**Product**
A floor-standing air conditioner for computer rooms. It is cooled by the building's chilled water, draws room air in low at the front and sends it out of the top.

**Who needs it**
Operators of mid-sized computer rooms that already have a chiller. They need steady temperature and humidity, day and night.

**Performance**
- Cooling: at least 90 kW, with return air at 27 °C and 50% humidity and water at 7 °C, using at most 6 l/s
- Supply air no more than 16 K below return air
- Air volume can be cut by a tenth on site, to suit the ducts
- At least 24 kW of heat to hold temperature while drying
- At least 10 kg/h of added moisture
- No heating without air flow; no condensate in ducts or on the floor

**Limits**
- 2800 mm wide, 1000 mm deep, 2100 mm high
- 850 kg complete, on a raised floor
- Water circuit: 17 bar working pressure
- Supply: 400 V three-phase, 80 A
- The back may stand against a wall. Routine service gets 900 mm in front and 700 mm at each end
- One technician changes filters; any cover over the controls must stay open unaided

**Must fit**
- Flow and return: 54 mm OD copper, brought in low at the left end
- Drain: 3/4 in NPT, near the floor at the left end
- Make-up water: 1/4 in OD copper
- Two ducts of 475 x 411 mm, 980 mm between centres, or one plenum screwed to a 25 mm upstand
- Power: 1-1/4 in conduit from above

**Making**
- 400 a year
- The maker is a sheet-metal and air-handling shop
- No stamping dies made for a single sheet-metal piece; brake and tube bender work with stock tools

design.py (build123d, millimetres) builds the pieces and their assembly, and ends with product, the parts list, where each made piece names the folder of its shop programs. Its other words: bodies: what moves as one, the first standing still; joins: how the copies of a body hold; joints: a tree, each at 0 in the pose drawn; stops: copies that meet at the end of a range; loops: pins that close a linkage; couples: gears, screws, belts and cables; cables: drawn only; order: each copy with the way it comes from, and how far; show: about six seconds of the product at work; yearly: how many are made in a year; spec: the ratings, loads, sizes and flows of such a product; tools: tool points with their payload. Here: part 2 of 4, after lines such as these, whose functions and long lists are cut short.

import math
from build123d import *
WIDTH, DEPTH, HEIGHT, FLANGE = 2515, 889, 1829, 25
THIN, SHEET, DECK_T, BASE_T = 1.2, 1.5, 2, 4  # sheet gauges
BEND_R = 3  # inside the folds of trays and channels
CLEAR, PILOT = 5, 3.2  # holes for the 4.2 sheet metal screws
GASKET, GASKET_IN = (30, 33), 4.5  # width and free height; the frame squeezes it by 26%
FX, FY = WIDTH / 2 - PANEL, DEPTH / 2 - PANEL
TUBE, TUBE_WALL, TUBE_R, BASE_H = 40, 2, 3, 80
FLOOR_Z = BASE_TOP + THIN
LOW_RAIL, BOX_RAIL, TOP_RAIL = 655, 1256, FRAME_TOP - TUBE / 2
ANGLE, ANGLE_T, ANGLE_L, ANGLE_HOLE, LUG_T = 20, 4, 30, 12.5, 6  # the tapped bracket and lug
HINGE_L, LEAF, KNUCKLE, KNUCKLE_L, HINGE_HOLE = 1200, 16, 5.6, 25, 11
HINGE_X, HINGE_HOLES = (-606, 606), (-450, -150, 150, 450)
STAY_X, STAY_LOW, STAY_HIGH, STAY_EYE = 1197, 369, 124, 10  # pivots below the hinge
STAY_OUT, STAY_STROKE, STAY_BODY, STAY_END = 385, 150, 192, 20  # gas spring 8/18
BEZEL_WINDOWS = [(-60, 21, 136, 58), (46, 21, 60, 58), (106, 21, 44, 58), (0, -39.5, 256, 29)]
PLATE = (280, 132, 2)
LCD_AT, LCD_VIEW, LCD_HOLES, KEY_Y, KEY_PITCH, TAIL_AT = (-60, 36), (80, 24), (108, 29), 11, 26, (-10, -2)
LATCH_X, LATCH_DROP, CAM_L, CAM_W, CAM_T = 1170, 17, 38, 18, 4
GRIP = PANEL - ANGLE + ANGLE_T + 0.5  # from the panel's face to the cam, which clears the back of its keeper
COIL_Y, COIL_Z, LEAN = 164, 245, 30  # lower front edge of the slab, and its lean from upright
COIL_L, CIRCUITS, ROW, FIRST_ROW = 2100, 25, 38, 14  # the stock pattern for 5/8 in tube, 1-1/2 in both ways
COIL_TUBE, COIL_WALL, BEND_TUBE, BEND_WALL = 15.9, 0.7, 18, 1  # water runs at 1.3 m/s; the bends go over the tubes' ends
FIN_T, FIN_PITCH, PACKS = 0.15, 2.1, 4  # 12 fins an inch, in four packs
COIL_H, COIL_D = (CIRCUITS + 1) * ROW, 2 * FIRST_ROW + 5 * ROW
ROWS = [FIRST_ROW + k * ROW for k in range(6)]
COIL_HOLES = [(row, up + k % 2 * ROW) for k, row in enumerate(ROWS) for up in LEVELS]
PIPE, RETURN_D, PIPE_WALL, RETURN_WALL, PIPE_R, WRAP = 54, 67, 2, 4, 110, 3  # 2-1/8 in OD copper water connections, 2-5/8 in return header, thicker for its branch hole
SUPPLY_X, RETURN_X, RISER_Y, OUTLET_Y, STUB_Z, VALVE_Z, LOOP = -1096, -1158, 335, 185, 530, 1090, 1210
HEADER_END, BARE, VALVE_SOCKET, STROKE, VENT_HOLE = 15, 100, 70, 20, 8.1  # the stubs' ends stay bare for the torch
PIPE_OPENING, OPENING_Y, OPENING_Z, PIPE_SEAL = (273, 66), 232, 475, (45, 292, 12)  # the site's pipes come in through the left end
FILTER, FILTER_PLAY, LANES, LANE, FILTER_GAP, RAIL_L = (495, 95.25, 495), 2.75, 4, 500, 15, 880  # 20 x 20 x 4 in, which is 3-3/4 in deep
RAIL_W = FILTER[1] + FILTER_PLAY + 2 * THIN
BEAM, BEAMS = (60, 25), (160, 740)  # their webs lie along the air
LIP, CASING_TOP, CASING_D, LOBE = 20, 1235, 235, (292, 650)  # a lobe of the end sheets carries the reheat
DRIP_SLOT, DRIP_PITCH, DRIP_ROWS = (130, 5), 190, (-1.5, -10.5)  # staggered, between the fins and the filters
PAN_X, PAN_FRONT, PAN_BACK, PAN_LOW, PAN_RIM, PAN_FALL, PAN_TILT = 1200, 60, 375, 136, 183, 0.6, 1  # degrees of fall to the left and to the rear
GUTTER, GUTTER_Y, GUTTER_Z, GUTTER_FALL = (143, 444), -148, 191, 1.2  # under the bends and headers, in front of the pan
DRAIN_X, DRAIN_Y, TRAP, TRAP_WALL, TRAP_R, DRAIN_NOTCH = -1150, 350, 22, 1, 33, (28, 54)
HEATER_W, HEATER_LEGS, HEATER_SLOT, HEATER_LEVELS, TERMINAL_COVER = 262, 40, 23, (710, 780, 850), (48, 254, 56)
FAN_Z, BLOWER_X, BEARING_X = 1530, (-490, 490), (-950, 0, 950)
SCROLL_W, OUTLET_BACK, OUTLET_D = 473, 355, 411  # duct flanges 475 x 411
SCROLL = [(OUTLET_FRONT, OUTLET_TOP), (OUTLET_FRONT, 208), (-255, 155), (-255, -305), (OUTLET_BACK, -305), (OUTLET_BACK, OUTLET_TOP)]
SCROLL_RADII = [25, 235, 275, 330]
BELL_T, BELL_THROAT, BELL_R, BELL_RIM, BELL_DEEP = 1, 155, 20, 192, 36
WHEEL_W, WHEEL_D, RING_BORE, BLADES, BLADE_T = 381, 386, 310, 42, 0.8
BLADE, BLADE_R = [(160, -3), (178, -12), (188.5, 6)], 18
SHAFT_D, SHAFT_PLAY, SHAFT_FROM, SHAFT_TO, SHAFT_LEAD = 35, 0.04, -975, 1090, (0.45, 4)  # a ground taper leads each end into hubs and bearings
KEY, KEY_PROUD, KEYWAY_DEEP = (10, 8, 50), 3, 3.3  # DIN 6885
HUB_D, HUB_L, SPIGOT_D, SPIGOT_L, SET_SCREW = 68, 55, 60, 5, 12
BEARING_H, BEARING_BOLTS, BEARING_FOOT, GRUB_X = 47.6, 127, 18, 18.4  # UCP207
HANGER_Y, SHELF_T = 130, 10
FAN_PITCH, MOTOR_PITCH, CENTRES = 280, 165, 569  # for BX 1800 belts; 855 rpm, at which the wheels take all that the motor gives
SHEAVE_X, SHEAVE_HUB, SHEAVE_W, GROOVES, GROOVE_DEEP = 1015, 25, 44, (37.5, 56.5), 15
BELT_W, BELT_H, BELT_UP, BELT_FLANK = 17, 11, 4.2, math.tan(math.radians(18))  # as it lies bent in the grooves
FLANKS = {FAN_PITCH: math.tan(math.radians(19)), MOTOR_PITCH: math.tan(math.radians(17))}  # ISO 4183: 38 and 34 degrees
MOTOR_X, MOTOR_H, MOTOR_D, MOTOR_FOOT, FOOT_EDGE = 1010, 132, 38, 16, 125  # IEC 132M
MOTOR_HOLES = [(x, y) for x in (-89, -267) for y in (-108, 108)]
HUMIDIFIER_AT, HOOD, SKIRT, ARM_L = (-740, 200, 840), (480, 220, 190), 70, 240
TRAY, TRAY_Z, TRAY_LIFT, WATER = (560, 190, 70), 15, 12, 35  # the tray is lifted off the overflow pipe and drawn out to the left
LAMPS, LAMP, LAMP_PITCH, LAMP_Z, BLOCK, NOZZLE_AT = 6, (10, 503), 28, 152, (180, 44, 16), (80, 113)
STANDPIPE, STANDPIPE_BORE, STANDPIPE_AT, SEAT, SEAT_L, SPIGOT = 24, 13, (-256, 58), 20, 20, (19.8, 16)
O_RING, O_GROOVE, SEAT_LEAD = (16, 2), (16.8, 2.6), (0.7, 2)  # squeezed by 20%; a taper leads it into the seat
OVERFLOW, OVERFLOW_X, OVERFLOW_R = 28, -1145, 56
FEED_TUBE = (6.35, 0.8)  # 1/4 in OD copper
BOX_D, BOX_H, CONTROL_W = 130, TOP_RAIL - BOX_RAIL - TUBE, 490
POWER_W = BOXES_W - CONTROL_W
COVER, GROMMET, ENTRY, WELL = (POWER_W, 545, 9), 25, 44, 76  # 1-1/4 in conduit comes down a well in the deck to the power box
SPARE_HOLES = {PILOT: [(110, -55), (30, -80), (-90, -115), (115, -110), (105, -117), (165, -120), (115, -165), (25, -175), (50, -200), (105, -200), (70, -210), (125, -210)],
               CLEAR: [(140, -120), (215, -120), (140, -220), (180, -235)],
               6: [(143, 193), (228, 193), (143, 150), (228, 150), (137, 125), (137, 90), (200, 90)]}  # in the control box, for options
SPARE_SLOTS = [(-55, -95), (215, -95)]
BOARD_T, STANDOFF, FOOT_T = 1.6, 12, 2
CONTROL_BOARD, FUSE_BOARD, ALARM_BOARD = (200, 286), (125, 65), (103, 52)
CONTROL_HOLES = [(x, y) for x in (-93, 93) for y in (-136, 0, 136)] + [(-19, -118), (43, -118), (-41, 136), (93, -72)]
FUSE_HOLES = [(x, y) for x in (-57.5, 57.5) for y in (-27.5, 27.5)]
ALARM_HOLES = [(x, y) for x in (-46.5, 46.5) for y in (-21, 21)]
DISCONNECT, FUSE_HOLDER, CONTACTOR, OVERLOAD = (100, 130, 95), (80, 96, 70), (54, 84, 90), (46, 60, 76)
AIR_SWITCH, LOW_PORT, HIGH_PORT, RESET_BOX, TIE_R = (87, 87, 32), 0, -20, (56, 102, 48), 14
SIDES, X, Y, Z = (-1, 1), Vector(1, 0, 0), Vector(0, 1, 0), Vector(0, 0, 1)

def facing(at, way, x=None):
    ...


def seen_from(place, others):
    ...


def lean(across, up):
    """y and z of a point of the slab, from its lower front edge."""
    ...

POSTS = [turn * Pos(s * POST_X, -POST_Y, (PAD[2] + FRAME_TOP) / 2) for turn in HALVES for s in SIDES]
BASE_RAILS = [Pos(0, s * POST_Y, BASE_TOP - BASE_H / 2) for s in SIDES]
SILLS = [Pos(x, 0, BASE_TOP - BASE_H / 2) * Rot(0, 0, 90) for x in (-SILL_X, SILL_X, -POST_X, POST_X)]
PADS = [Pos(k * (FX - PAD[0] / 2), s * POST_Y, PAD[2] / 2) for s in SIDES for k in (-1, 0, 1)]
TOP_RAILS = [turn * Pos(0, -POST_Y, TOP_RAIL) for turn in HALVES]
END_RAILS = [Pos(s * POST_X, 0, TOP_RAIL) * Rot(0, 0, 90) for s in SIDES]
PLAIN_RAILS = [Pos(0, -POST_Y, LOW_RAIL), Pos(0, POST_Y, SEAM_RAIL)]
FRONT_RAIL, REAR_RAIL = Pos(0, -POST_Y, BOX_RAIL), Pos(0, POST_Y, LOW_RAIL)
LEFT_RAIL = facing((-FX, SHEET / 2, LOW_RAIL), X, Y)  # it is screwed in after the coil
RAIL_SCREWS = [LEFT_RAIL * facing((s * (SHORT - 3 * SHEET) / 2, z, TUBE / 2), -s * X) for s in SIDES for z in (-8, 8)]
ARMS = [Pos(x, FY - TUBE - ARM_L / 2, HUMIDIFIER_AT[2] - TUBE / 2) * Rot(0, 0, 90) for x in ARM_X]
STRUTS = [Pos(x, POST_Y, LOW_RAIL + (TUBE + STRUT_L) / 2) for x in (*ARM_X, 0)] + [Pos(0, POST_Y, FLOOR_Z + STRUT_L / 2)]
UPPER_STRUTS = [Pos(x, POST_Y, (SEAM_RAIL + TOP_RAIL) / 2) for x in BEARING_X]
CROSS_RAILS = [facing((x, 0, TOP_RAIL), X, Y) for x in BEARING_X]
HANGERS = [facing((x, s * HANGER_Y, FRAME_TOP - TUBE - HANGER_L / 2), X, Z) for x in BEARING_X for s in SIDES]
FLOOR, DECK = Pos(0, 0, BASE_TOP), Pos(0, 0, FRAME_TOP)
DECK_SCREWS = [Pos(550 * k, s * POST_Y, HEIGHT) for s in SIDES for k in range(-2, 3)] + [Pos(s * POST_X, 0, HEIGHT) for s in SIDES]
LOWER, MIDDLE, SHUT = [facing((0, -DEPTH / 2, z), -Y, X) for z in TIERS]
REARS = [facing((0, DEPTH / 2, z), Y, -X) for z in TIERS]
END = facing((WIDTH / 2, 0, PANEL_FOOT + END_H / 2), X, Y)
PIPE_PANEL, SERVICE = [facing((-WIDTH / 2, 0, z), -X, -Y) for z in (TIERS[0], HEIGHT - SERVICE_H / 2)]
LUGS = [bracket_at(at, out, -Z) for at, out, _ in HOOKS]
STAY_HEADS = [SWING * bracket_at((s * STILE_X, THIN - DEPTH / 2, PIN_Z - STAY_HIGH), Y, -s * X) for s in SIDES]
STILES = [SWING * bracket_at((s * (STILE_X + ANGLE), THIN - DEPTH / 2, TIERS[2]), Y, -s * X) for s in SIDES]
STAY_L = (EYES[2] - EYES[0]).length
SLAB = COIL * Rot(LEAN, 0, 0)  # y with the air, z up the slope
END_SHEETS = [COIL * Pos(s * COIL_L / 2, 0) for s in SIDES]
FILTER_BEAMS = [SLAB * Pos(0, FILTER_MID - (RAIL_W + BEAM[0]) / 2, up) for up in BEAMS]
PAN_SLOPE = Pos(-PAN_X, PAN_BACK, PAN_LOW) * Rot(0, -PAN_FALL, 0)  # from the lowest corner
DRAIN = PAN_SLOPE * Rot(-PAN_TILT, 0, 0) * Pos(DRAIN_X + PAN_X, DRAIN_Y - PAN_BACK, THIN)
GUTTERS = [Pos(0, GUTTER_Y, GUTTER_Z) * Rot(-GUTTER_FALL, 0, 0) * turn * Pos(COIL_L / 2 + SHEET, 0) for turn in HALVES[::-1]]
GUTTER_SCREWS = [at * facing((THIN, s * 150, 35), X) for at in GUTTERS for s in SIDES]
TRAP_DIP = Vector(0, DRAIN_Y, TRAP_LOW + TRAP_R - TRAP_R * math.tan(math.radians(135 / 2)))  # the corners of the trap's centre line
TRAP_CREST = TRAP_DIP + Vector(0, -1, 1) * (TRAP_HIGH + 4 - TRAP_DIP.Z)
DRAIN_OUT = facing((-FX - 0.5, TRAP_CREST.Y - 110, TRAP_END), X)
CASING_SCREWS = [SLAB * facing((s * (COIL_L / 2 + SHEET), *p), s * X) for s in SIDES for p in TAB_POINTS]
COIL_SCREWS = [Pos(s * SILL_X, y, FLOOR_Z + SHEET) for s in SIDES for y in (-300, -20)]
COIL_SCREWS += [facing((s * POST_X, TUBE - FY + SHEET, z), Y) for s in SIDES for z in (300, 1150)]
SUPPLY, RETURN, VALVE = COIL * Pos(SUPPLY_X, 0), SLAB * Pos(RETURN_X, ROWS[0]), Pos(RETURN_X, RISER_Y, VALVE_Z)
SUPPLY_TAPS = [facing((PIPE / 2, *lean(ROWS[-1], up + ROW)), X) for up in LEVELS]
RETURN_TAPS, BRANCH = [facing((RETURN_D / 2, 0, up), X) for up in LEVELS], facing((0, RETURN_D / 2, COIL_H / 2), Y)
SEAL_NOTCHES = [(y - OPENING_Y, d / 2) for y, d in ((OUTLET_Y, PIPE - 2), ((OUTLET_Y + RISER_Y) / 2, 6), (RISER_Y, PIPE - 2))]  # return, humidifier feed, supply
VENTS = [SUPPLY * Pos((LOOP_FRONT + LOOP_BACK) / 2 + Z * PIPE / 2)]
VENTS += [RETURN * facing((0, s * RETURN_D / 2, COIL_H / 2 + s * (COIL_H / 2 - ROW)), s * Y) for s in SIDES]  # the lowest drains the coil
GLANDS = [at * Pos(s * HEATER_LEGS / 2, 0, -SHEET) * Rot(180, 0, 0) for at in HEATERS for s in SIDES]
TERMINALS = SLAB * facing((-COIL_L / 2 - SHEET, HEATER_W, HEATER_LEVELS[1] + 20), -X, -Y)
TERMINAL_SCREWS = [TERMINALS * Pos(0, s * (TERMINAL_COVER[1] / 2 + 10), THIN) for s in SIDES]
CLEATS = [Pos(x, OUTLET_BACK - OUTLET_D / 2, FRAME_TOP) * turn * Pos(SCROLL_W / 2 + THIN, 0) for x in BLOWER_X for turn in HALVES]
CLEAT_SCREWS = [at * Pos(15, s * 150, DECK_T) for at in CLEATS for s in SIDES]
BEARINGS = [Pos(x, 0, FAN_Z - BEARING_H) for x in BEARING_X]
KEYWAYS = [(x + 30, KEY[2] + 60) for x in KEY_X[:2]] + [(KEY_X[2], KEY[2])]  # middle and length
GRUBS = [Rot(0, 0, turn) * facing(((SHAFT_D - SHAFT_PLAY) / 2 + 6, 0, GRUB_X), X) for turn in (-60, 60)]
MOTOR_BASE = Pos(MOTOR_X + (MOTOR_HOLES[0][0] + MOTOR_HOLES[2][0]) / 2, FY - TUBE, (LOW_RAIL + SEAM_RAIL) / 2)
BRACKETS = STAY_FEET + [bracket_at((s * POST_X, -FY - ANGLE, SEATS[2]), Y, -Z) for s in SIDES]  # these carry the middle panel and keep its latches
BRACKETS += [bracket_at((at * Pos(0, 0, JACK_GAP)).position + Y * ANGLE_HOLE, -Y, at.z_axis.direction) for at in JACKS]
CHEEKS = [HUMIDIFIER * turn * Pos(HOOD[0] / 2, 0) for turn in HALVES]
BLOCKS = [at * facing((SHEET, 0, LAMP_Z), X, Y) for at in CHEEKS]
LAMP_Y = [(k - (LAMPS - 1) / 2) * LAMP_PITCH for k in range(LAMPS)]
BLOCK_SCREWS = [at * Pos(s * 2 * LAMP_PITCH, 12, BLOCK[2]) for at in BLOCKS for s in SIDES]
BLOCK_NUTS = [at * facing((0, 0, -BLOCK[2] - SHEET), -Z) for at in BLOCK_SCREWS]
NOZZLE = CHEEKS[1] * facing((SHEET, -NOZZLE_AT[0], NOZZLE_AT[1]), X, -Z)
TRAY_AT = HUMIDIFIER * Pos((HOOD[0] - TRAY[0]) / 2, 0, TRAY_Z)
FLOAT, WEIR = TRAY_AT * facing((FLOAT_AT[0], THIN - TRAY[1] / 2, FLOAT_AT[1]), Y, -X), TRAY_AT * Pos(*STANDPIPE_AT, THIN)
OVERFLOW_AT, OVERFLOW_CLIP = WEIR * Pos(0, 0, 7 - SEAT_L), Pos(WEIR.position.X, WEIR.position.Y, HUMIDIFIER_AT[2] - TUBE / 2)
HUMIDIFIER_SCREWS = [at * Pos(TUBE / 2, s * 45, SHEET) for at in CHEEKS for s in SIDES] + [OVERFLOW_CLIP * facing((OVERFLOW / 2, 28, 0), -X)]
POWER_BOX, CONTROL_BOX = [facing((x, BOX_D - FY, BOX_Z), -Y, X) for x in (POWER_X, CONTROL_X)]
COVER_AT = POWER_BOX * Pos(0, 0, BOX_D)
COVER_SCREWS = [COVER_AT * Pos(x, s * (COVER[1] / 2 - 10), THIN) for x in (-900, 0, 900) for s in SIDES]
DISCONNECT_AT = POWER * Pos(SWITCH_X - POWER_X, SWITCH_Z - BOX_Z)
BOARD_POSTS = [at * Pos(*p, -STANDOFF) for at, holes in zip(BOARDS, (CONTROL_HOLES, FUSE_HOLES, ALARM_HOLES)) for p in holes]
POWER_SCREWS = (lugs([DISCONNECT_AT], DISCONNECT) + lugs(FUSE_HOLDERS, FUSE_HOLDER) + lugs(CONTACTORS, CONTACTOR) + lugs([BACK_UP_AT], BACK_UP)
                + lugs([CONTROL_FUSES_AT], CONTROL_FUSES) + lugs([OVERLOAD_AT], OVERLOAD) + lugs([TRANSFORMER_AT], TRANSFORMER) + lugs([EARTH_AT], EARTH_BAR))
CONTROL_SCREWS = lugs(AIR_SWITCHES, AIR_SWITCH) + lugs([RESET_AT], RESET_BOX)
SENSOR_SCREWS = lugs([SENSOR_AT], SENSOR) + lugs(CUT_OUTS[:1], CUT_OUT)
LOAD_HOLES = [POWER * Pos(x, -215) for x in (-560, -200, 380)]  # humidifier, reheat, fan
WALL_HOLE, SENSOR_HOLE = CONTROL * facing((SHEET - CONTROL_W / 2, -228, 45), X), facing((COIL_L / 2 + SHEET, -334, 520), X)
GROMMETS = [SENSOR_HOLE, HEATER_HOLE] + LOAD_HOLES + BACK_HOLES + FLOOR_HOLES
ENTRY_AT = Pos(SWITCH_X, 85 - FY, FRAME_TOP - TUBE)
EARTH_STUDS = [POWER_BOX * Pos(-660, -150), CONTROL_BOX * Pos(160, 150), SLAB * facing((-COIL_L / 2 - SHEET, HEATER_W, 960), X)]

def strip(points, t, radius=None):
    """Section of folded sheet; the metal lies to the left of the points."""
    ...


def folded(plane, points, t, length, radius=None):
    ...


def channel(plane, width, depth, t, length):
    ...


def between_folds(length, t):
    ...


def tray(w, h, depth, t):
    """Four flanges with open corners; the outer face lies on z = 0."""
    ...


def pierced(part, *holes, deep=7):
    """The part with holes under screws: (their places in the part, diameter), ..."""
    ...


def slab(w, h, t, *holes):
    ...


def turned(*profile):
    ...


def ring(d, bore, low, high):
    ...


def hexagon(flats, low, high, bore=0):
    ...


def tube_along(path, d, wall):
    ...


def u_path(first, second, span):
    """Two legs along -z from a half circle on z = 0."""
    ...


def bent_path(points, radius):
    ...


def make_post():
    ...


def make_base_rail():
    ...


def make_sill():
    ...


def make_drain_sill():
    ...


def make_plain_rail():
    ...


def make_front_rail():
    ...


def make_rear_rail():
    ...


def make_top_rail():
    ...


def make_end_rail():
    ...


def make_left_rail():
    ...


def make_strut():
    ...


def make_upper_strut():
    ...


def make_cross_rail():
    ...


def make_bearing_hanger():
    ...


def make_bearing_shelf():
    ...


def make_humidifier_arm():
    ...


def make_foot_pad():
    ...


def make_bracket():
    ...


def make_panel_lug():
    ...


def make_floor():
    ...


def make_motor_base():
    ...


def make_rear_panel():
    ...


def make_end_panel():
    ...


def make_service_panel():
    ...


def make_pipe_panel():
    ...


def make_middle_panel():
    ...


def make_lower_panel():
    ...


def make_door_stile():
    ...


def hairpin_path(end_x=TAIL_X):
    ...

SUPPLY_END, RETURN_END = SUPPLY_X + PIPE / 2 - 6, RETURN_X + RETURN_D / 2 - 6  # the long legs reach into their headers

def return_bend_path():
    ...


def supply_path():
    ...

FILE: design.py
def outlet_path():
    start = (RETURN * Pos(0, 15, COIL_H / 2)).position
    knee = Vector(RETURN_X, OUTLET_Y, start.Z + (OUTLET_Y - start.Y) * math.tan(math.radians(LEAN)))
    return bent_path([start, knee, (RETURN_X, OUTLET_Y, STUB_Z)], PIPE_R)

def make_supply_hairpin():
    return tube_along(hairpin_path(SUPPLY_END), COIL_TUBE, COIL_WALL)


def make_middle_hairpin():
    return tube_along(hairpin_path(), COIL_TUBE, COIL_WALL)


def make_return_hairpin():
    return tube_along(hairpin_path(RETURN_END), COIL_TUBE, COIL_WALL)


def make_return_bend():
    return tube_along(return_bend_path(), BEND_TUBE, BEND_WALL)


def make_supply_header():
    return pierced(tube_along(supply_path(), PIPE, PIPE_WALL), (SUPPLY_TAPS, COIL_TUBE + 0.1), (seen_from(SUPPLY, VENTS[:1]), VENT_HOLE))


def make_return_header():
    """The water leaves by a branch in the middle."""
    pipe = pierced(ring(RETURN_D, RETURN_D - 2 * RETURN_WALL, -HEADER_END, COIL_H + HEADER_END), ([BRANCH], PIPE + 0.1), deep=23)
    return pierced(pipe, (RETURN_TAPS, COIL_TUBE + 0.1), (seen_from(RETURN, VENTS[1:]), VENT_HOLE))


def make_return_stub():
    return tube_along(outlet_path(), PIPE, PIPE_WALL)


STUB_L = VALVE_Z - VALVE_SOCKET - STUB_Z


def make_supply_stub():
    return ring(PIPE, PIPE - 2 * PIPE_WALL, 0, STUB_L)


def end_sheet():
    """Tube sheet and bulkhead in one: its flanges shut off the end of the cabinet and stand on the floor. The pan passes under it."""
    front, back, low, top = TUBE - FY - COIL_Y, PAN_BACK - COIL_Y, FLOOR_Z - COIL_Z, CASING_TOP - COIL_Z
    y, z, heel, arch = front + 2 * SHEET, low + 2 * SHEET, PAN_FRONT - 2 - COIL_Y, PAN_RIM + 2 - COIL_Z
    sin, cos = math.sin(math.radians(LEAN)), math.cos(math.radians(LEAN))
    with BuildPart() as sheet:
        with BuildSketch(Plane.YZ):
            Polygon((y, z), (heel, z), (heel, arch), (back, arch), (back, (CASING_D - back * cos) / sin), lean(CASING_D, LOBE[1]), lean(*LOBE),
                    ((LOBE[0] - top * sin) / cos, top), (y, top), align=None)
            with Locations(*[lean(*hole) for hole in COIL_HOLES]):
                Circle(COIL_TUBE / 2 + 0.05, mode=Mode.SUBTRACT)
        extrude(amount=SHEET)
        add(folded(Plane.XY.offset((z + 2 + top) / 2), [(0, y + 9), (0, front), (FX - 4 - COIL_L / 2, front)], SHEET, top - z - 2))
        add(folded(Plane.XZ.offset(-(y + 2 + heel) / 2), [(0, z + 9), (0, low), (30, low)], SHEET, heel - y - 2))
    return sheet.part


def make_left_end_sheet():
    at = END_SHEETS[0]
    return pierced(mirror(end_sheet(), Plane.YZ), (seen_from(at, CASING_SCREWS + COIL_SCREWS + RAIL_SCREWS + EARTH_STUDS), CLEAR),
                   (seen_from(at, GLANDS), 14.5), (seen_from(at, GUTTER_SCREWS + TERMINAL_SCREWS), PILOT), (seen_from(at, GROMMETS), GROMMET))

def make_right_end_sheet():
    with BuildPart() as sheet:
        add(end_sheet())
        with BuildSketch(Plane.YZ):
            with Locations(*[lean(HEATER_W, up) for up in HEATER_LEVELS]):
                SlotCenterToCenter(HEATER_LEGS, HEATER_SLOT, rotation=90 + LEAN)  # the reheat elements grow in these
        extrude(amount=SHEET, mode=Mode.SUBTRACT)
    at = END_SHEETS[1]
    return pierced(sheet.part, (seen_from(at, CASING_SCREWS + COIL_SCREWS), CLEAR), (seen_from(at, SENSOR_SCREWS + GUTTER_SCREWS), PILOT),
                   (seen_from(at, GROMMETS), GROMMET))


def make_element_support():
    """It hangs from the top blank's lip and lies on the fins; the reheat elements slide in its slots."""
    low, high = LOBE[1], COIL_H + LIP
    with BuildPart() as support:
        add(folded(Plane.XY.offset((low + high) / 2), [(0, LOBE[0]), (0, COIL_D), (LIP, COIL_D)], SHEET, high - low))
        split(bisect_by=Plane((0, COIL_D + LIP, high), z_dir=(0, -2, -1)))  # clear of the scroll
        with BuildSketch(Plane.YZ):
            with Locations(*[(HEATER_W, up) for up in HEATER_LEVELS]):
                SlotCenterToCenter(HEATER_LEGS, HEATER_SLOT, rotation=90)
        extrude(amount=SHEET, mode=Mode.SUBTRACT)
    return support.part

def make_terminal_cover():
    """It keeps drips and fingers off the reheat's terminals."""
    w, h, depth = TERMINAL_COVER
    hat = [(h / 2 + LIP, THIN), (h / 2, THIN), (h / 2, depth), (-h / 2, depth), (-h / 2, THIN), (-h / 2 - LIP, THIN)]
    with BuildPart() as cover:
        add(folded(Plane.YZ, hat, THIN, w - 5 * THIN))
        add(folded(Plane.XZ, [(w / 2, 0), (w / 2, depth), (-w / 2, depth), (-w / 2, 0)], THIN, h - 5 * THIN))
    return pierced(cover.part, (seen_from(TERMINALS, TERMINAL_SCREWS), CLEAR))


def make_coil_foot():
    """Fins and filters stand on it. Its front lip is welded inside the pan; condensate falls through the slots before it reaches the filters."""
    front = (PAN_FRONT + THIN - COIL_Y) / math.cos(math.radians(LEAN))
    lip = Vector(front, 0) + Vector(0, -14).rotate(Axis.Z, -LEAN)
    with BuildPart() as foot:
        add(folded(Plane.YZ, [(COIL_D, -30), (COIL_D, 0), (front, 0), tuple(lip)[:2]], SHEET, between_folds(COIL_L, SHEET), BEND_R + SHEET / 2))
        add(channel(Plane.XZ.offset(-(front + COIL_D) / 2), COIL_L, -LIP, SHEET, between_folds(COIL_D - front, SHEET)))
        with BuildSketch():
            for across, count in zip(DRIP_ROWS, (11, 10)):
                with Locations((0, across)):
                    with GridLocations(DRIP_PITCH, 0, count, 1):
                        SlotOverall(*DRIP_SLOT)
        extrude(amount=-SHEET, mode=Mode.SUBTRACT)
    return pierced(foot.part, (seen_from(SLAB, CASING_SCREWS), PILOT))


TOP_BLANK = SLAB * Pos(0, 0, COIL_H)


def make_top_blank():
    """It caps the slab, runs on over the filters and laps the rail under the electrics."""
    near = 1 - FILTER_GAP
    rise = (COIL_Y + lean(near, COIL_H)[0] + FY - TUBE) / math.sin(math.radians(LEAN))
    lap = Vector(near, rise) + Vector(0, BOX_RAIL - TUBE / 4 - COIL_Z - lean(near, COIL_H + rise)[1]).rotate(Axis.Z, -LEAN)
    with BuildPart() as blank:
        add(folded(Plane.YZ, [tuple(lap)[:2], (near, rise), (near, 0), (COIL_D, 0), (COIL_D, LIP)], SHEET, between_folds(COIL_L, SHEET), BEND_R + SHEET / 2))
        add(channel(Plane.XZ.offset(-(near + COIL_D) / 2), COIL_L, LIP, SHEET, between_folds(COIL_D - near, SHEET)))
    return pierced(blank.part, (seen_from(TOP_BLANK, CASING_SCREWS), PILOT))


def make_filter_beam():
    return pierced(tray(COIL_L, *BEAM, SHEET), (seen_from(FILTER_BEAMS[0], CASING_SCREWS), PILOT))


def make_filter_rail():
    return folded(Plane.XY, [(LIP, RAIL_W / 2), (0, RAIL_W / 2), (0, -RAIL_W / 2), (LIP, -RAIL_W / 2)], THIN, RAIL_L)


def make_filter_blank():
    return folded(Plane.XY, [((COIL_L - LANES * LANE) / 2 - 0.5, 0), (0, 0), (0, -LIP)], THIN, 2 * FILTER[2])


def make_pipe_seal():
    with BuildPart() as pad:
        Box(*PIPE_SEAL, align=(Align.MIN, Align.CENTER, Align.CENTER))
        for y, r in SEAL_NOTCHES:
            with Locations((0, y)):
                Hole(r)
    return pad.part


def make_drain_pan():
    """The rim is level; the floor falls to the drain."""
    front = PAN_FRONT - PAN_BACK
    section = [(front, 60), (front, -front * math.tan(math.radians(PAN_TILT))), (0, 0), (0, 60)]
    with BuildPart() as pan:
        with Locations(PAN_SLOPE * Pos(PAN_X, 0)):
            add(folded(Plane.YZ, section, THIN, 2 * PAN_X + 10, BEND_R + THIN / 2))
        Box(2 * PAN_X, DEPTH, 2 * PAN_RIM, mode=Mode.INTERSECT)
    return pierced(pan.part, ([DRAIN], TRAP + 0.2))


def make_pan_end():
    """It closes the pan and stands on the floor."""
    return slab(PAN_BACK - PAN_FRONT, PAN_RIM - FLOOR_Z, SHEET)


def make_pan_stand():
    return folded(Plane.YZ, [(-LIP, 0), (0, 0), (0, PAN_RIM - FLOOR_Z)], THIN, COIL_L - 2)


def make_gutter():
    gutter = folded(Plane.XZ, [(0, 45), (0, 0), (GUTTER[0], 0), (GUTTER[0], LIP)], THIN, GUTTER[1], BEND_R + THIN / 2)
    return pierced(gutter, (seen_from(GUTTERS[0], GUTTER_SCREWS), CLEAR))


def trap_path():
    out = DRAIN_OUT.position - X * DRAIN_X
    return bent_path([(0, DRAIN_Y, DRAIN.position.Z - 0.2), TRAP_DIP, TRAP_CREST, (0, out.Y, out.Z), out], TRAP_R)


def make_trap():
    return tube_along(trap_path(), TRAP, TRAP_WALL)


# ======== Blowers and drive
def make_deck():
    with BuildPart() as deck:
        add(tray(2 * FX - 10, 2 * FY - 10, FLANGE + DECK_T, DECK_T))  # the plenum is screwed to this flange
        with Locations(*[(x, OUTLET_BACK - OUTLET_D / 2) for x in BLOWER_X]):
            Box(SCROLL_W + 2 * THIN + 2, OUTLET_D + 2, 2 * DECK_T, mode=Mode.SUBTRACT)
    return pierced(deck.part, (seen_from(DECK, DECK_SCREWS + CLEAT_SCREWS), CLEAR + 0.5), (seen_from(DECK, [ENTRY_AT * Pos(0, 0, TUBE)]), WELL - 2 * TUBE_WALL))


def make_scroll_wrap():
    return folded(Plane.YZ, SCROLL, THIN, SCROLL_W, SCROLL_RADII)


def make_scroll_side():
    with BuildPart() as side:
        with BuildSketch(Plane.YZ):
            with BuildLine():
                FilletPolyline(SCROLL, radius=[SCROLL_RADII[0] - THIN / 2] + [r + THIN / 2 for r in SCROLL_RADII[1:]])
                Line(SCROLL[-1], SCROLL[0])
            make_face()
            Circle(BELL_THROAT + BELL_R + 1, mode=Mode.SUBTRACT)
        extrude(amount=THIN / 2, both=True)
    return side.part


def make_inlet_bell():
    with BuildPart() as bell:
        with BuildSketch(Plane.XZ):
            add(strip([(BELL_THROAT, -BELL_DEEP), (BELL_THROAT, 0), (BELL_RIM, 0)], BELL_T, BELL_R + BELL_T / 2))
        revolve(axis=Axis.Z)
    return bell.part


def make_cleat():
    return pierced(folded(Plane.XZ, [(28, 0), (0, 0), (0, -28)], SHEET, 360), (seen_from(CLEATS[0], CLEAT_SCREWS), PILOT))


def make_wheel_blade():
    return folded(Plane.XY, BLADE, BLADE_T, WHEEL_W, BLADE_R)


def wheel_plate(bore):
    slot = offset(strip(BLADE, BLADE_T, BLADE_R), 0.2, kind=Kind.INTERSECTION)
    with BuildPart() as plate:
        with BuildSketch():
            Circle(WHEEL_D / 2)
            Circle(bore / 2, mode=Mode.SUBTRACT)
            with PolarLocations(0, BLADES):
                add(slot, mode=Mode.SUBTRACT)
        extrude(amount=-SHEET)
    return plate.part


def make_wheel_ring():
    return wheel_plate(RING_BORE)


def make_wheel_disc():
    return wheel_plate(SPIGOT_D + 0.2)


def keyed(part, bore, screw_z):
    """With the keyway, and the M8 hole of the set screw that bears on the key."""
    with BuildPart() as hub:
        add(part)
        Box(bore / 2 + KEYWAY_DEEP, KEY[0], 200, align=(Align.MIN, Align.CENTER, Align.CENTER), mode=Mode.SUBTRACT)
        with Locations(facing((HUB_D / 2, 0, screw_z), X)):
            Hole(4, HUB_D / 2)
    return hub.part


def make_wheel_hub():
    r, top = SHAFT_D / 2, HUB_L - SPIGOT_L
    return keyed(turned((r + 1, -SPIGOT_L), (SPIGOT_D / 2, -SPIGOT_L), (SPIGOT_D / 2, 0), (HUB_D / 2, 0), (HUB_D / 2, top - 1), (HUB_D / 2 - 1, top),
                        (r + 1, top), (r, top - 1), (r, 1 - SPIGOT_L)), SHAFT_D, HUB_L / 2)


def sheave_blank(pitch, stock=0):
    """Section of the casting; stock lies on the faces that are turned."""
    r, near, far, hub = pitch / 2 + BELT_UP, SHEAVE_HUB - stock, SHEAVE_HUB + SHEAVE_W + stock, HUB_D / 2 + stock
    with BuildSketch() as section:
        Polygon((0, -stock), (hub, -stock), (hub + stock / 4, near), (r + stock, near), (r + 1.25 * stock, (near + far) / 2), (r + stock, far), (0, far), align=None)
        if stock:
            fillet(section.vertices().sort_by_distance((hub, near))[0], 3)
        if pitch > 200:  # a web between hub and rim
            for face, s in ((SHEAVE_HUB, 1), (SHEAVE_HUB + SHEAVE_W, -1)):
                with BuildSketch(mode=Mode.SUBTRACT) as recess:
                    Polygon((41, face - 8 * s), (43, face + 16 * s), (r - 28, face + 16 * s), (r - 26, face - 8 * s), align=None)
                    fillet(recess.vertices(), 4)
    return section.sketch


def sheave(pitch, bore):
    r, floor, top = pitch / 2 + BELT_UP, BELT_W / 2 - GROOVE_DEEP * FLANKS[pitch], SHEAVE_HUB + SHEAVE_W
    with BuildPart() as wheel:
        with BuildSketch(Plane.XZ):
            add(sheave_blank(pitch))
            with Locations(*[(r, z) for z in GROOVES]):  # B section
                Polygon((0, -BELT_W / 2), (0, BELT_W / 2), (-GROOVE_DEEP, floor), (-GROOVE_DEEP, -floor), align=None, mode=Mode.SUBTRACT)
        revolve(axis=Axis.Z)
        add(turned((0, 0), (bore / 2 + 1, 0), (bore / 2, 1), (bore / 2, top - 1), (bore / 2 + 1, top), (0, top)), mode=Mode.SUBTRACT)
    return keyed(wheel.part, bore, SHEAVE_HUB / 2)


def make_fan_sheave():
    return sheave(FAN_PITCH, SHAFT_D)


def shaft_outline():
    r, (less, long) = (SHAFT_D - SHAFT_PLAY) / 2, SHAFT_LEAD
    return [(r - less, SHAFT_FROM), (r, SHAFT_FROM + long), (r, SHAFT_TO - long), (r - less, SHAFT_TO)]


def make_fan_shaft():
    with BuildPart() as shaft:
        add(turned((0, SHAFT_FROM), *shaft_outline(), (0, SHAFT_TO)))
        with BuildSketch(Plane.YZ.offset(SHAFT_D / 2 + KEY_PROUD - KEY[1])):
            for middle, length in KEYWAYS:  # the wheels' keys drop in beside their hubs
                with Locations((0, middle)):
                    SlotOverall(length, KEY[0], rotation=90)
        extrude(amount=KEY[1], mode=Mode.SUBTRACT)
    return shaft.part


# ======== Humidifier
def make_water_tray():
    return pierced(channel(Plane.YZ, *TRAY[1:], THIN, TRAY[0]), (seen_from(TRAY_AT, [WEIR]), STANDPIPE + 0.1), (seen_from(TRAY_AT, [FLOAT]), 10.5))


def make_tray_end():
    return slab(*TRAY[1:], SHEET)


def make_tray_shelf():
    return channel(Plane.YZ, HOOD[1], -LIP, SHEET, HOOD[0])


def make_humidifier_cheek():
    with BuildPart() as cheek:
        add(folded(Plane.XZ, [(0, HOOD[2]), (0, 0), (32, 0)], SHEET, HOOD[1]))
        with Locations((0, 0, TRAY_Z)):
            Box(3 * SHEET, TRAY[1] + 4, TRAY[2] + TRAY_LIFT, align=(Align.CENTER, Align.CENTER, Align.MIN), mode=Mode.SUBTRACT)
    at = CHEEKS[1]
    return pierced(cheek.part, (seen_from(at, HUMIDIFIER_SCREWS[:4]), CLEAR), (seen_from(at, BLOCK_NUTS), 5.4), (seen_from(at, [NOZZLE]), 10.5),
                   ([facing((0, y, LAMP_Z), X) for y in LAMP_Y], LAMP[0] + 4))


def make_reflector():
    """Air sweeps the water under its skirts."""
    return channel(Plane.YZ, HOOD[1], -SKIRT, THIN, HOOD[0])


def make_standpipe_seat():
    r, (wider, deep) = SEAT / 2, SEAT_LEAD
    return turned((r, -SEAT_L), (STANDPIPE / 2, -SEAT_L), (STANDPIPE / 2, 0), (r + wider, 0), (r, -deep))


def make_standpipe():
    """It sets the level, and is pulled out to empty the tray."""
    (d, length), (floor, width) = SPIGOT, O_GROOVE
    low, high = -(length + width) / 2, (width - length) / 2
    return turned((STANDPIPE_BORE / 2, -length), (d / 2 - 1, -length), (d / 2, 1 - length), (d / 2, low), (floor / 2, low), (floor / 2, high), (d / 2, high),
                  (d / 2, 0), (STANDPIPE / 2, 0), (STANDPIPE / 2, WATER), (STANDPIPE_BORE / 2, WATER))


def overflow_path():
    """It ends above the condensate pan's rim."""
    x, _, z = Vector(OVERFLOW_X, 0, PAN_RIM + 7) - OVERFLOW_AT.position
    return bent_path([(0, 0, 0), (0, 0, -80), (x, 0, x - 80), (x, 0, z)], OVERFLOW_R)


def make_overflow_pipe():
    return tube_along(overflow_path(), OVERFLOW, TRAP_WALL)


def feed_path():
    return bent_path([(0, 0, 0), (-185, 0, 0), (-185, 45, 0), (-185, 45, -90)], 15)


def make_feed_tube():
    return tube_along(feed_path(), *FEED_TUBE)


# ======== Electrics
def make_power_box():
    return pierced(tray(POWER_W, BOX_H, BOX_D, SHEET), (seen_from(POWER_BOX, POWER_SCREWS), PILOT), (seen_from(POWER_BOX, LOAD_HOLES + [WALL_HOLE]), GROMMET),
                   (seen_from(POWER_BOX, [ENTRY_AT]), ENTRY), (seen_from(POWER_BOX, EARTH_STUDS), CLEAR))


def make_entry_well():
    return ring(WELL, WELL - 2 * TUBE_WALL, 0, TUBE)


def make_control_box():
    with BuildPart() as box:
        add(tray(CONTROL_W, BOX_H, BOX_D, SHEET))
        with BuildSketch():
            with Locations(*SPARE_SLOTS):
                SlotOverall(10, 4)
        extrude(amount=SHEET, mode=Mode.SUBTRACT)
    return pierced(box.part, (seen_from(CONTROL_BOX, CONTROL_SCREWS), PILOT), *[(points, d) for d, points in SPARE_HOLES.items()],
                   (seen_from(CONTROL_BOX, GROMMETS + [WALL_HOLE]), GROMMET), (seen_from(CONTROL_BOX, EARTH_STUDS), CLEAR),
                   ([at * Pos(0, 0, SHEET) for at in seen_from(CONTROL_BOX, BOARD_POSTS)], 4.2))

def make_power_cover():
    with BuildPart() as cover:
        add(channel(Plane.YZ, *COVER[1:], THIN, COVER[0]))
        with BuildSketch():
            with Locations(seen_from(COVER_AT, [DISCONNECT_AT * Pos(0, 0, BOX_D - SHEET)])[0]):
                SlotOverall(62, 24)  # it passes the handle only when that is off
        extrude(amount=THIN, mode=Mode.SUBTRACT)
    return pierced(cover.part, (seen_from(COVER_AT, COVER_SCREWS), CLEAR))


def make_control_board():
    return slab(*CONTROL_BOARD, BOARD_T, (CONTROL_HOLES, 3.5))


def make_fuse_board():
    return slab(*FUSE_BOARD, BOARD_T, (FUSE_HOLES, 3.5))


def make_alarm_board():
    return slab(*ALARM_BOARD, BOARD_T, (ALARM_HOLES, 3.5))


# ======== Bought parts
def device(size, poles=0, hole=CLEAR):
    """A case on a foot with two screw holes, and sunk terminals along two edges."""
    w, h, d = size
    with BuildPart() as case:
        add(slab(min(w, 30), h + 32, FOOT_T, ([(0, s * (h / 2 + 9)) for s in SIDES], hole)))
        add(slab(w, h, d))
        if poles:
            with Locations((0, 0, d)):
                with GridLocations(w / poles, h - 16, poles, 2):
                    Box(8, 8, 12, mode=Mode.SUBTRACT)
    return case.part


def make_disconnect():
    return device(DISCONNECT, 3) - ring(10.2, 0, DISCONNECT[2] - 20, DISCONNECT[2])

def make_disconnect_handle():
    with BuildPart() as handle:
        add(ring(10, 0, DISCONNECT[2] - 20, BOX_D + 2))
        add(ring(76, 0, BOX_D - 4.5, BOX_D - 2.5))  # this shroud closes the cover's slot from behind
        with BuildSketch(Plane.XY.offset(BOX_D + 2)):
            Circle(11)
            SlotOverall(58, 13)
        extrude(amount=18)
    return handle.part


def make_air_switch():
    r, d = AIR_SWITCH[0] / 2, AIR_SWITCH[2]
    with BuildPart() as switch:
        add(device((20, AIR_SWITCH[1], FOOT_T)))
        add(turned((0, 0), (r - 6, 0), (r, d / 2), (r - 6, d), (0, d)))
        add(Pos(0, -10, d) * slab(22, 44, 14))
        with Locations(*[Rot(0, 0, turn) * facing((r, 0, d / 2), X) for turn in (LOW_PORT, HIGH_PORT)]):
            Cylinder(3, 30)  # for the low and the high pressure hose
    return switch.part


def make_reset_box():
    with BuildPart() as box:
        add(device(RESET_BOX))
        fillet(box.edges().group_by(Axis.Z)[-1], 3)
        add(turned((0, 0), (7, 0), (7, RESET_BOX[2] + 4), (4.5, RESET_BOX[2] + 4), (4.5, RESET_BOX[2] + 12), (0, RESET_BOX[2] + 12)))
        with GridLocations(0, 83, 1, 2):
            add(ring(7, 0, 0, RESET_BOX[2] + 2))
    return box.part


def make_keypad():
    x, y, w, h = BEZEL_WINDOWS[0]
    with BuildPart() as pad:
        with BuildSketch():
            with Locations((x, y)):
                RectangleRounded(w - 2, h - 2, 2)
            with Locations(LCD_AT):
                Rectangle(*LCD_VIEW, mode=Mode.SUBTRACT)
        extrude(amount=0.8)
        with Locations((x, KEY_Y)):
            with GridLocations(KEY_PITCH, 0, 5, 1):
                add(turned((0, 0), (8, 0), (7, 2), (0, 2)))
    return pad.part


def make_lcd():
    return slab(116, 37, BOARD_T, (GridLocations(*LCD_HOLES, 2, 2).locations, 3.5)).moved(Pos(0, 0, -BOARD_T)) + slab(98, 28, STANDOFF - PLATE[2] - 0.3)


def hinge_leaf(fixed):
    """Drawn hanging from its pin on the x axis; the moving leaf is the same with the other knuckles."""
    r, hole = KNUCKLE / 2, CLEAR if fixed else PILOT
    with BuildPart() as leaf:
        with BuildSketch(Plane.YZ):
            Circle(r)
            with Locations((r, 0)):
                Rectangle(THIN, LEAF, align=Align.MAX)
        extrude(amount=HINGE_L / 2, both=True)
        with Locations((KNUCKLE_L / 2 * (1 if fixed else -1), 0)):
            with GridLocations(2 * KNUCKLE_L, 0, HINGE_L // (2 * KNUCKLE_L), 1):
                Box(KNUCKLE_L + 0.2, KNUCKLE + 0.4, KNUCKLE + 0.4, mode=Mode.SUBTRACT)
        with Locations(*[facing((x, r, -HINGE_HOLE), Y) for x in HINGE_HOLES]):
            Hole(hole / 2, THIN)
        Cylinder(1.6 if fixed else 1.63, HINGE_L, rotation=(0, 90, 0), mode=Mode.ADD if fixed else Mode.SUBTRACT)
    return leaf.part if fixed else mirror(leaf.part, Plane.XZ).rotate(Axis.X, -90)


def stay_eye(z, toward):
    with BuildPart() as eye:
        with BuildSketch(Plane.YZ.offset(0.1 - STAY_EYE / 2)):
            with Locations((0, z)):
                Circle(8)
                with Locations((0, toward * STAY_END / 2)):
                    Rectangle(10, STAY_END)
                Circle(4.05, mode=Mode.SUBTRACT)
        extrude(amount=STAY_EYE - 0.2)
    return eye.part


def make_stay_tube():
    top = STAY_L - STAY_END
    return ring(18, 0, top - STAY_BODY, top) - ring(8.1, 0, 0, top - 5) + stay_eye(STAY_L, -1)


def make_stay_rod():
    """With its sleeve, which a leaf spring tips against the end of the body at full stroke."""
    end = STAY_OUT - STAY_END - STAY_BODY - 1
    return ring(21, 0, STAY_END, end) - ring(19, 0, STAY_END + 1.5, end) + ring(8, 0, STAY_END, STAY_END + STAY_BODY) + stay_eye(0, 1)


def gasket(post, h):
    """Tape laid round inside a panel, notched for its lugs and pegs."""
    w, h = 2 * post + GASKET[0] + 2, h - 2 * GASKET_IN
    with BuildPart() as tape:
        with BuildSketch(Plane.XY.offset(-THIN)):
            Rectangle(w, h)
            Rectangle(w - 2 * GASKET[0], h - 2 * GASKET[0], mode=Mode.SUBTRACT)
            with GridLocations(2 * post, h, 2, 2):
                Rectangle(ANGLE_L + 2, 16, mode=Mode.SUBTRACT)
        extrude(amount=-GASKET[1])
    return tape.part


def make_fin_pack():
    """Plate fins with collars, each in one piece from top to foot, so that condensate runs down them to the pan."""
    with BuildSketch() as fins:
        Rectangle(COIL_L / PACKS - 0.1, COIL_H)
        with GridLocations(10 * FIN_PITCH, 0, round(COIL_L / PACKS / FIN_PITCH / 10), 1):
            Rectangle(10 * (FIN_PITCH - FIN_T), COIL_H - 2, mode=Mode.SUBTRACT)
    with BuildSketch(Plane.YZ) as middle:
        Rectangle(COIL_D, COIL_H, align=Align.MIN)
        with Locations(*COIL_HOLES):
            Circle(COIL_TUBE / 2 + 0.05, mode=Mode.SUBTRACT)
    edges = [0, *[row + s * 12 for row in ROWS for s in SIDES], COIL_D]
    strips = [facing((0, b, COIL_H / 2), -Y, X) * extrude(fins.sketch, b - a) for a, b in zip(edges[::2], edges[1::2])]
    return Part() + strips + extrude(middle.sketch, FIN_PITCH / 2, both=True)


def wrap(path, first, last):
    """Foam tape against sweating; it leaves both ends bare."""
    return tube_along(path.trim(first / path.length, 1 - last / path.length), PIPE + 2 * WRAP, WRAP - 0.05)


def make_supply_wrap():
    return pierced(wrap(supply_path(), 21, 31), (SUPPLY_TAPS + seen_from(SUPPLY, VENTS[:1]), 20))


def make_return_wrap():
    sleeve = pierced(ring(RETURN_D + 2 * WRAP, RETURN_D + 0.1, 21 - HEADER_END, COIL_H + HEADER_END - 21), ([BRANCH], PIPE + 1), deep=20)
    return pierced(sleeve, (RETURN_TAPS + seen_from(RETURN, VENTS[1:]), 20))


def make_overflow_clip():
    r = OVERFLOW / 2
    return pierced(ring(OVERFLOW + 4, OVERFLOW, -7.5, 7.5) + Pos(r + 1, 18, -7.5) * slab(2, 36, 15), (seen_from(OVERFLOW_CLIP, HUMIDIFIER_SCREWS[4:]), CLEAR))


def make_pipe_clip():
    reach = FY - TUBE - RISER_Y
    with BuildPart() as clip:
        Cylinder(PIPE / 2 + WRAP + 2, 20)
        Box(84, 6, 20)  # the ears of its two screws
        with Locations(Rot(-90, 0, 0)):
            add(ring(14, 0, 0, reach))
            add(ring(8, 0, reach - 11, reach), mode=Mode.SUBTRACT)
        Hole(PIPE / 2 + WRAP - 0.5)
    return clip.part


def make_cable_tie():
    return slab(28, 28, 3.5) + facing((0, 0, TIE_R + 4), X) * ring(2 * TIE_R + 2.6, 2 * TIE_R, -2.4, 2.4)


def make_latch_barrel():
    return (ring(16, 9.1, 0.2 - GRIP, 0) & Box(20, 14, 20)) + turned((4.55, 0), (10, 0), (10, 1), (9, 2), (4.55, 2))


def make_latch_plug():
    with BuildPart() as plug:
        add(ring(9, 0, -GRIP, 2))
        add(Pos(0, 0, 0.1 - GRIP - CAM_T) * slab(6, 6, CAM_T))
        add(hexagon(5, -1, 2), mode=Mode.SUBTRACT)
        add(ring(3, 0, -GRIP - CAM_T, -4), mode=Mode.SUBTRACT)
    return plug.part


def make_filter():
    w, d, h = FILTER
    pleats = [(k * (w - 6) / 24 - w / 2 + 3, (d / 2 - 4) * (-1) ** k) for k in range(25)]
    with BuildPart() as pack:
        Box(w, d, h)
        Box(w - 8, d, h - 8, mode=Mode.SUBTRACT)
        with BuildSketch():
            Polygon(*[(x, y - 2) for x, y in pleats], *[(x, y + 2) for x, y in pleats[::-1]], align=None)
        extrude(amount=h / 2 - 2, both=True)
    return pack.part


def make_valve_body():
    """Globe valve: water comes up behind the seat and leaves above it. The actuator stands on a yoke."""
    s, bore = VALVE_SOCKET, PIPE / 2 - PIPE_WALL
    outside = [(31, 100), (31, 66), (42, 55)]
    inside = [(38, 53), (bore, 64), (bore, s), (PIPE / 2 + 0.05, s), (PIPE / 2 + 0.05, 100)]
    with BuildPart() as wall:
        with BuildSketch(Plane.YZ):
            Polygon((-40, -34), (10, -34), (10, 30), (40, 30), (40, 34), (5, 34), (5, -30), (-40, -30), align=None)
        extrude(amount=40, both=True)
        Cylinder(40, 100, mode=Mode.INTERSECT)
        Cylinder(22, 30, rotation=(90, 0, 0), mode=Mode.SUBTRACT)
    with BuildPart() as body:
        add(turned(*outside, *[(r, -z) for r, z in outside[::-1] + inside[::-1]], *inside))
        add(wall.part)
        with Locations(Rot(90, 0, 0)):
            add(ring(36, 0, 37, 85))
            add(Pos(0, 0, 150) * slab(80, 110, 110))
            with GridLocations(0, 28, 1, 2):
                add(Pos(0, 0, 85) * slab(16, 6, 65))
            add(ring(10.1, 0, 30, 200), mode=Mode.SUBTRACT)
    return body.part


def make_valve_plug():
    face = STROKE - 5
    return Rot(90, 0, 0) * turned((0, face), (25, face), (25, face + 6), (5, face + 9), (5, 195), (0, 195))


def cap(d):
    return turned((d / 2 + 0.05, -20), (d / 2 + 2, -20), (d / 2 + 2, 2), (0, 2), (0, 0), (d / 2 + 0.05, 0))


def make_vent():
    return ring(8, 0, -5, 22) + hexagon(13, 0, 8)


def make_drain_adapter():
    return hexagon(32, -25, 0, 20) + ring(26, TRAP + 0.1, 0, 15) - ring(26.7, 0, -25, -10)  # 3/4 in NPT


def make_heater():
    reach, legs = COIL_L + 5, HEATER_LEGS
    with BuildPart() as element:
        add(Pos(-legs / 2, 0, reach) * tube_along(u_path(reach - 5, reach - 5, legs), 20, 5))
        with GridLocations(legs, 0, 2, 1):
            add(hexagon(19, 0, 5))
            add(turned((0, 0), (7, 0), (7, -12), (4, -12), (4, -20), (2, -20), (2, -28), (0, -28)))
    return element.part


def make_motor():
    r = 129
    with BuildPart() as motor:
        with Locations(facing((0, 0, MOTOR_H), X)):
            add(turned((0, -425), (r - 10, -425), (r, -415), (r, -322), (113, -322), (113, -36), (119, -36), (119, -13), (52, -13), (52, -1), (0, -1)))
            with Locations((0, 0, -179)):
                with PolarLocations(116, 24):
                    Box(26, 5, 286)  # cooling fins
        for s in SIDES:
            add(Pos(-178, s * (FOOT_EDGE - 29)) * slab(214, 58, MOTOR_FOOT))
            add(Pos(-178, s * 77) * slab(214, 20, 66))
        add(facing((-110, 100, MOTOR_H), Y, X) * slab(120, 120, 88))  # terminal box
        with Locations(*[(*p, MOTOR_FOOT) for p in MOTOR_HOLES]):
            Hole(6, MOTOR_FOOT)
        with Locations(facing((0, 0, MOTOR_H), X)):
            Hole(MOTOR_D / 2 + 0.1, 300)
    return motor.part


def make_motor_shaft():
    return ring(MOTOR_D, 0, -300, 80) + Pos(MOTOR_D / 2 - 2, 0, 5) * slab(10, KEY[0], 70)


def make_motor_sheave():
    return sheave(MOTOR_PITCH, MOTOR_D)


def make_carriage_bolt():
    return turned((0, 0), (11, 0), (11, 1), (8, 3.5), (4, 4.8), (0, 5)) + Pos(0, 0, -3.5) * slab(10, 10, 3.5) + ring(10, 0, -35, 0)


def make_bearing():
    with BuildPart() as block:
        add(slab(48, 167, BEARING_FOOT, ([(0, s * BEARING_BOLTS / 2) for s in SIDES], 17)))
        with BuildSketch(Plane.YZ):
            Rectangle(90, BEARING_H, align=(Align.CENTER, Align.MIN))
            with Locations((0, BEARING_H)):
                Circle(45.4)
                Circle(23.1, mode=Mode.SUBTRACT)
        extrude(amount=16.5, both=True)
        with Locations(*[facing((s * 10, 0, BEARING_H), s * X) for s in SIDES]):
            add(ring(66, 0, 0, 7), mode=Mode.SUBTRACT)
    return block.part


def make_bearing_ring():
    return pierced(ring(46.1, SHAFT_D, -17.5, 25.4), (GRUBS, 8), deep=10)


def make_belt():
    small, large = MOTOR_PITCH / 2, FAN_PITCH / 2
    out = Vector(0, 1).rotate(Axis.Z, math.degrees(math.asin((large - small) / CENTRES)))
    a, b, low = out * small, X * CENTRES + out * large, BELT_W / 2 - BELT_H * BELT_FLANK
    with BuildPart() as belt:
        with BuildLine() as pitch_line:
            Line(a, b)
            ThreePointArc(b, (CENTRES + large, 0), (b.X, -b.Y))
            Line((b.X, -b.Y), (a.X, -a.Y))
            ThreePointArc((a.X, -a.Y), (-small, 0), a)
        with BuildSketch(Plane(a, x_dir=out, z_dir=b - a)):
            Polygon((BELT_UP, -BELT_W / 2), (BELT_UP, BELT_W / 2), (BELT_UP - BELT_H, low), (BELT_UP - BELT_H, -low), align=None)
        sweep(path=pitch_line.wire())
    return belt.part


def make_key():
    with BuildPart() as key:
        with BuildSketch(Plane.YZ):
            SlotOverall(KEY[2], KEY[0], rotation=90)
        extrude(amount=-KEY[1])
    return key.part


def make_lamp_block():
    """Sprung contacts lie at the bottom of its holes. With the left block off, the lamps are drawn out one by one."""
    block = pierced(slab(*BLOCK), ([(y, 0) for y in LAMP_Y], LAMP[0] + 0.2), deep=(LAMP[1] - HOOD[0]) / 2 - SHEET + 0.2)
    return pierced(block, (seen_from(BLOCKS[0], BLOCK_SCREWS[:2]), 4.5), ([(y, 0) for y in LAMP_Y], 3), deep=BLOCK[2])


def make_solenoid():
    with BuildPart() as valve:
        add(slab(26, 30, 44))
        add(ring(10, 0, -16, 0))
        add(Pos(0, -34, 1) * slab(32, 38, 30))  # coil
        with Locations((0, 0, 44)):
            Hole(3.2, 6)
    return valve.part


def make_float_switch():
    return hexagon(17, 0, 8) + ring(10, 0, -14, 20) + Pos(0, -7, 20) * slab(14, 22, 28)


def grommet(hole, t, bore):
    r = hole / 2 - 0.1
    with BuildPart() as bush:
        add(turned((r - 1, 0), (bore / 2, 0.3), (bore / 2, 1.5), (r + 2, 1.5), (r + 2, 0), (r, 0), (r, -t), (r + 0.5, -t), (r - 0.3, -t - 5), (r - 1, -t - 5)))
        with PolarLocations(r, 6):
            Box(4, 3, t + 5, align=(Align.CENTER, Align.CENTER, Align.MAX), mode=Mode.SUBTRACT)  # slits let the barbs spring
    return bush.part


def pan_screw(d, length, head, high, tip=0):
    return turned((0, -length), (d / 2 - 0.4 - tip / 2.6, -length), (d / 2, 0.4 + tip - length), (d / 2, 0), (head / 2, 0), (head / 2, 0.6 * high), (head / 3, high), (0, high))


def hex_bolt(d, length, flats, high):
    return ring(d, 0, -length, 0) + hexagon(flats, 0, high)


if __name__ == "__main__":
    screw, board_screw = pan_screw(4.2, 9.5, 8, 3.5, 3), pan_screw(3, 6, 5.6, 2.4)
    cap_screw = ring(6, 0, -10, 0) + ring(11, 0, 0, 0.7) + ring(10, 0, 0.7, 6.7) - hexagon(5, 3.4, 6.7)
    standoff, stud, washer, nut = ring(4.2, 3, 0, STANDOFF), ring(5, 0, 0, 12), ring(10, 5.3, 0, 1), hexagon(8, 0, 4.7, 5)

    def at(places, piece):
        return [place * piece for place in places]

    def moved(places, by):
        return [place * by for place in places]

    assembly = Compound(children=[
        *at(POSTS, make_post()),  # Post
        *at(BASE_RAILS, make_base_rail()),  # Base rail
        *at(SILLS[:2] + SILLS[3:], make_sill()),  # Sill
        SILLS[2] * make_drain_sill(),  # Drain sill-1
        *at(PADS, make_foot_pad()),  # Foot pad
        *at(PLAIN_RAILS, make_plain_rail()),  # Plain rail
        FRONT_RAIL * make_front_rail(),  # Front rail-1
        REAR_RAIL * make_rear_rail(),  # Rear rail-1
        *at(TOP_RAILS, make_top_rail()),  # Top rail
        *at(END_RAILS, make_end_rail()),  # End rail
        LEFT_RAIL * make_left_rail(),  # Left rail-1
        *at(RAIL_SCREWS, screw),  # Rail screw
        *at(STRUTS, make_strut()),  # Strut
        *at(UPPER_STRUTS, make_upper_strut()),  # Upper strut
        *at(CROSS_RAILS, make_cross_rail()),  # Cross rail
        *at(HANGERS, make_bearing_hanger()),  # Bearing hanger

        *at(moved(BEARINGS, Pos(0, 0, -SHELF_T)), make_bearing_shelf()),  # Bearing shelf
        *at(ARMS, make_humidifier_arm()),  # Humidifier arm
        FLOOR * make_floor(),  # Floor-1
        MOTOR_BASE * make_motor_base(),  # Motor base-1
        *at(LUGS, make_panel_lug()),  # Panel lug
        *at(BRACKETS, make_bracket()),  # Bracket
        *at(STAY_HEADS, make_bracket()),  # Door bracket
        *at(STILES, make_door_stile()),  # Door stile
        LOWER * make_lower_panel(),  # Lower panel-1
        MIDDLE * make_middle_panel(),  # Middle panel-1
        *at(REARS, make_rear_panel()),  # Rear panel
        END * make_end_panel(),  # End panel-1

        SERVICE * make_service_panel(),  # Service panel-1
        PIPE_PANEL * make_pipe_panel(),  # Pipe panel-1
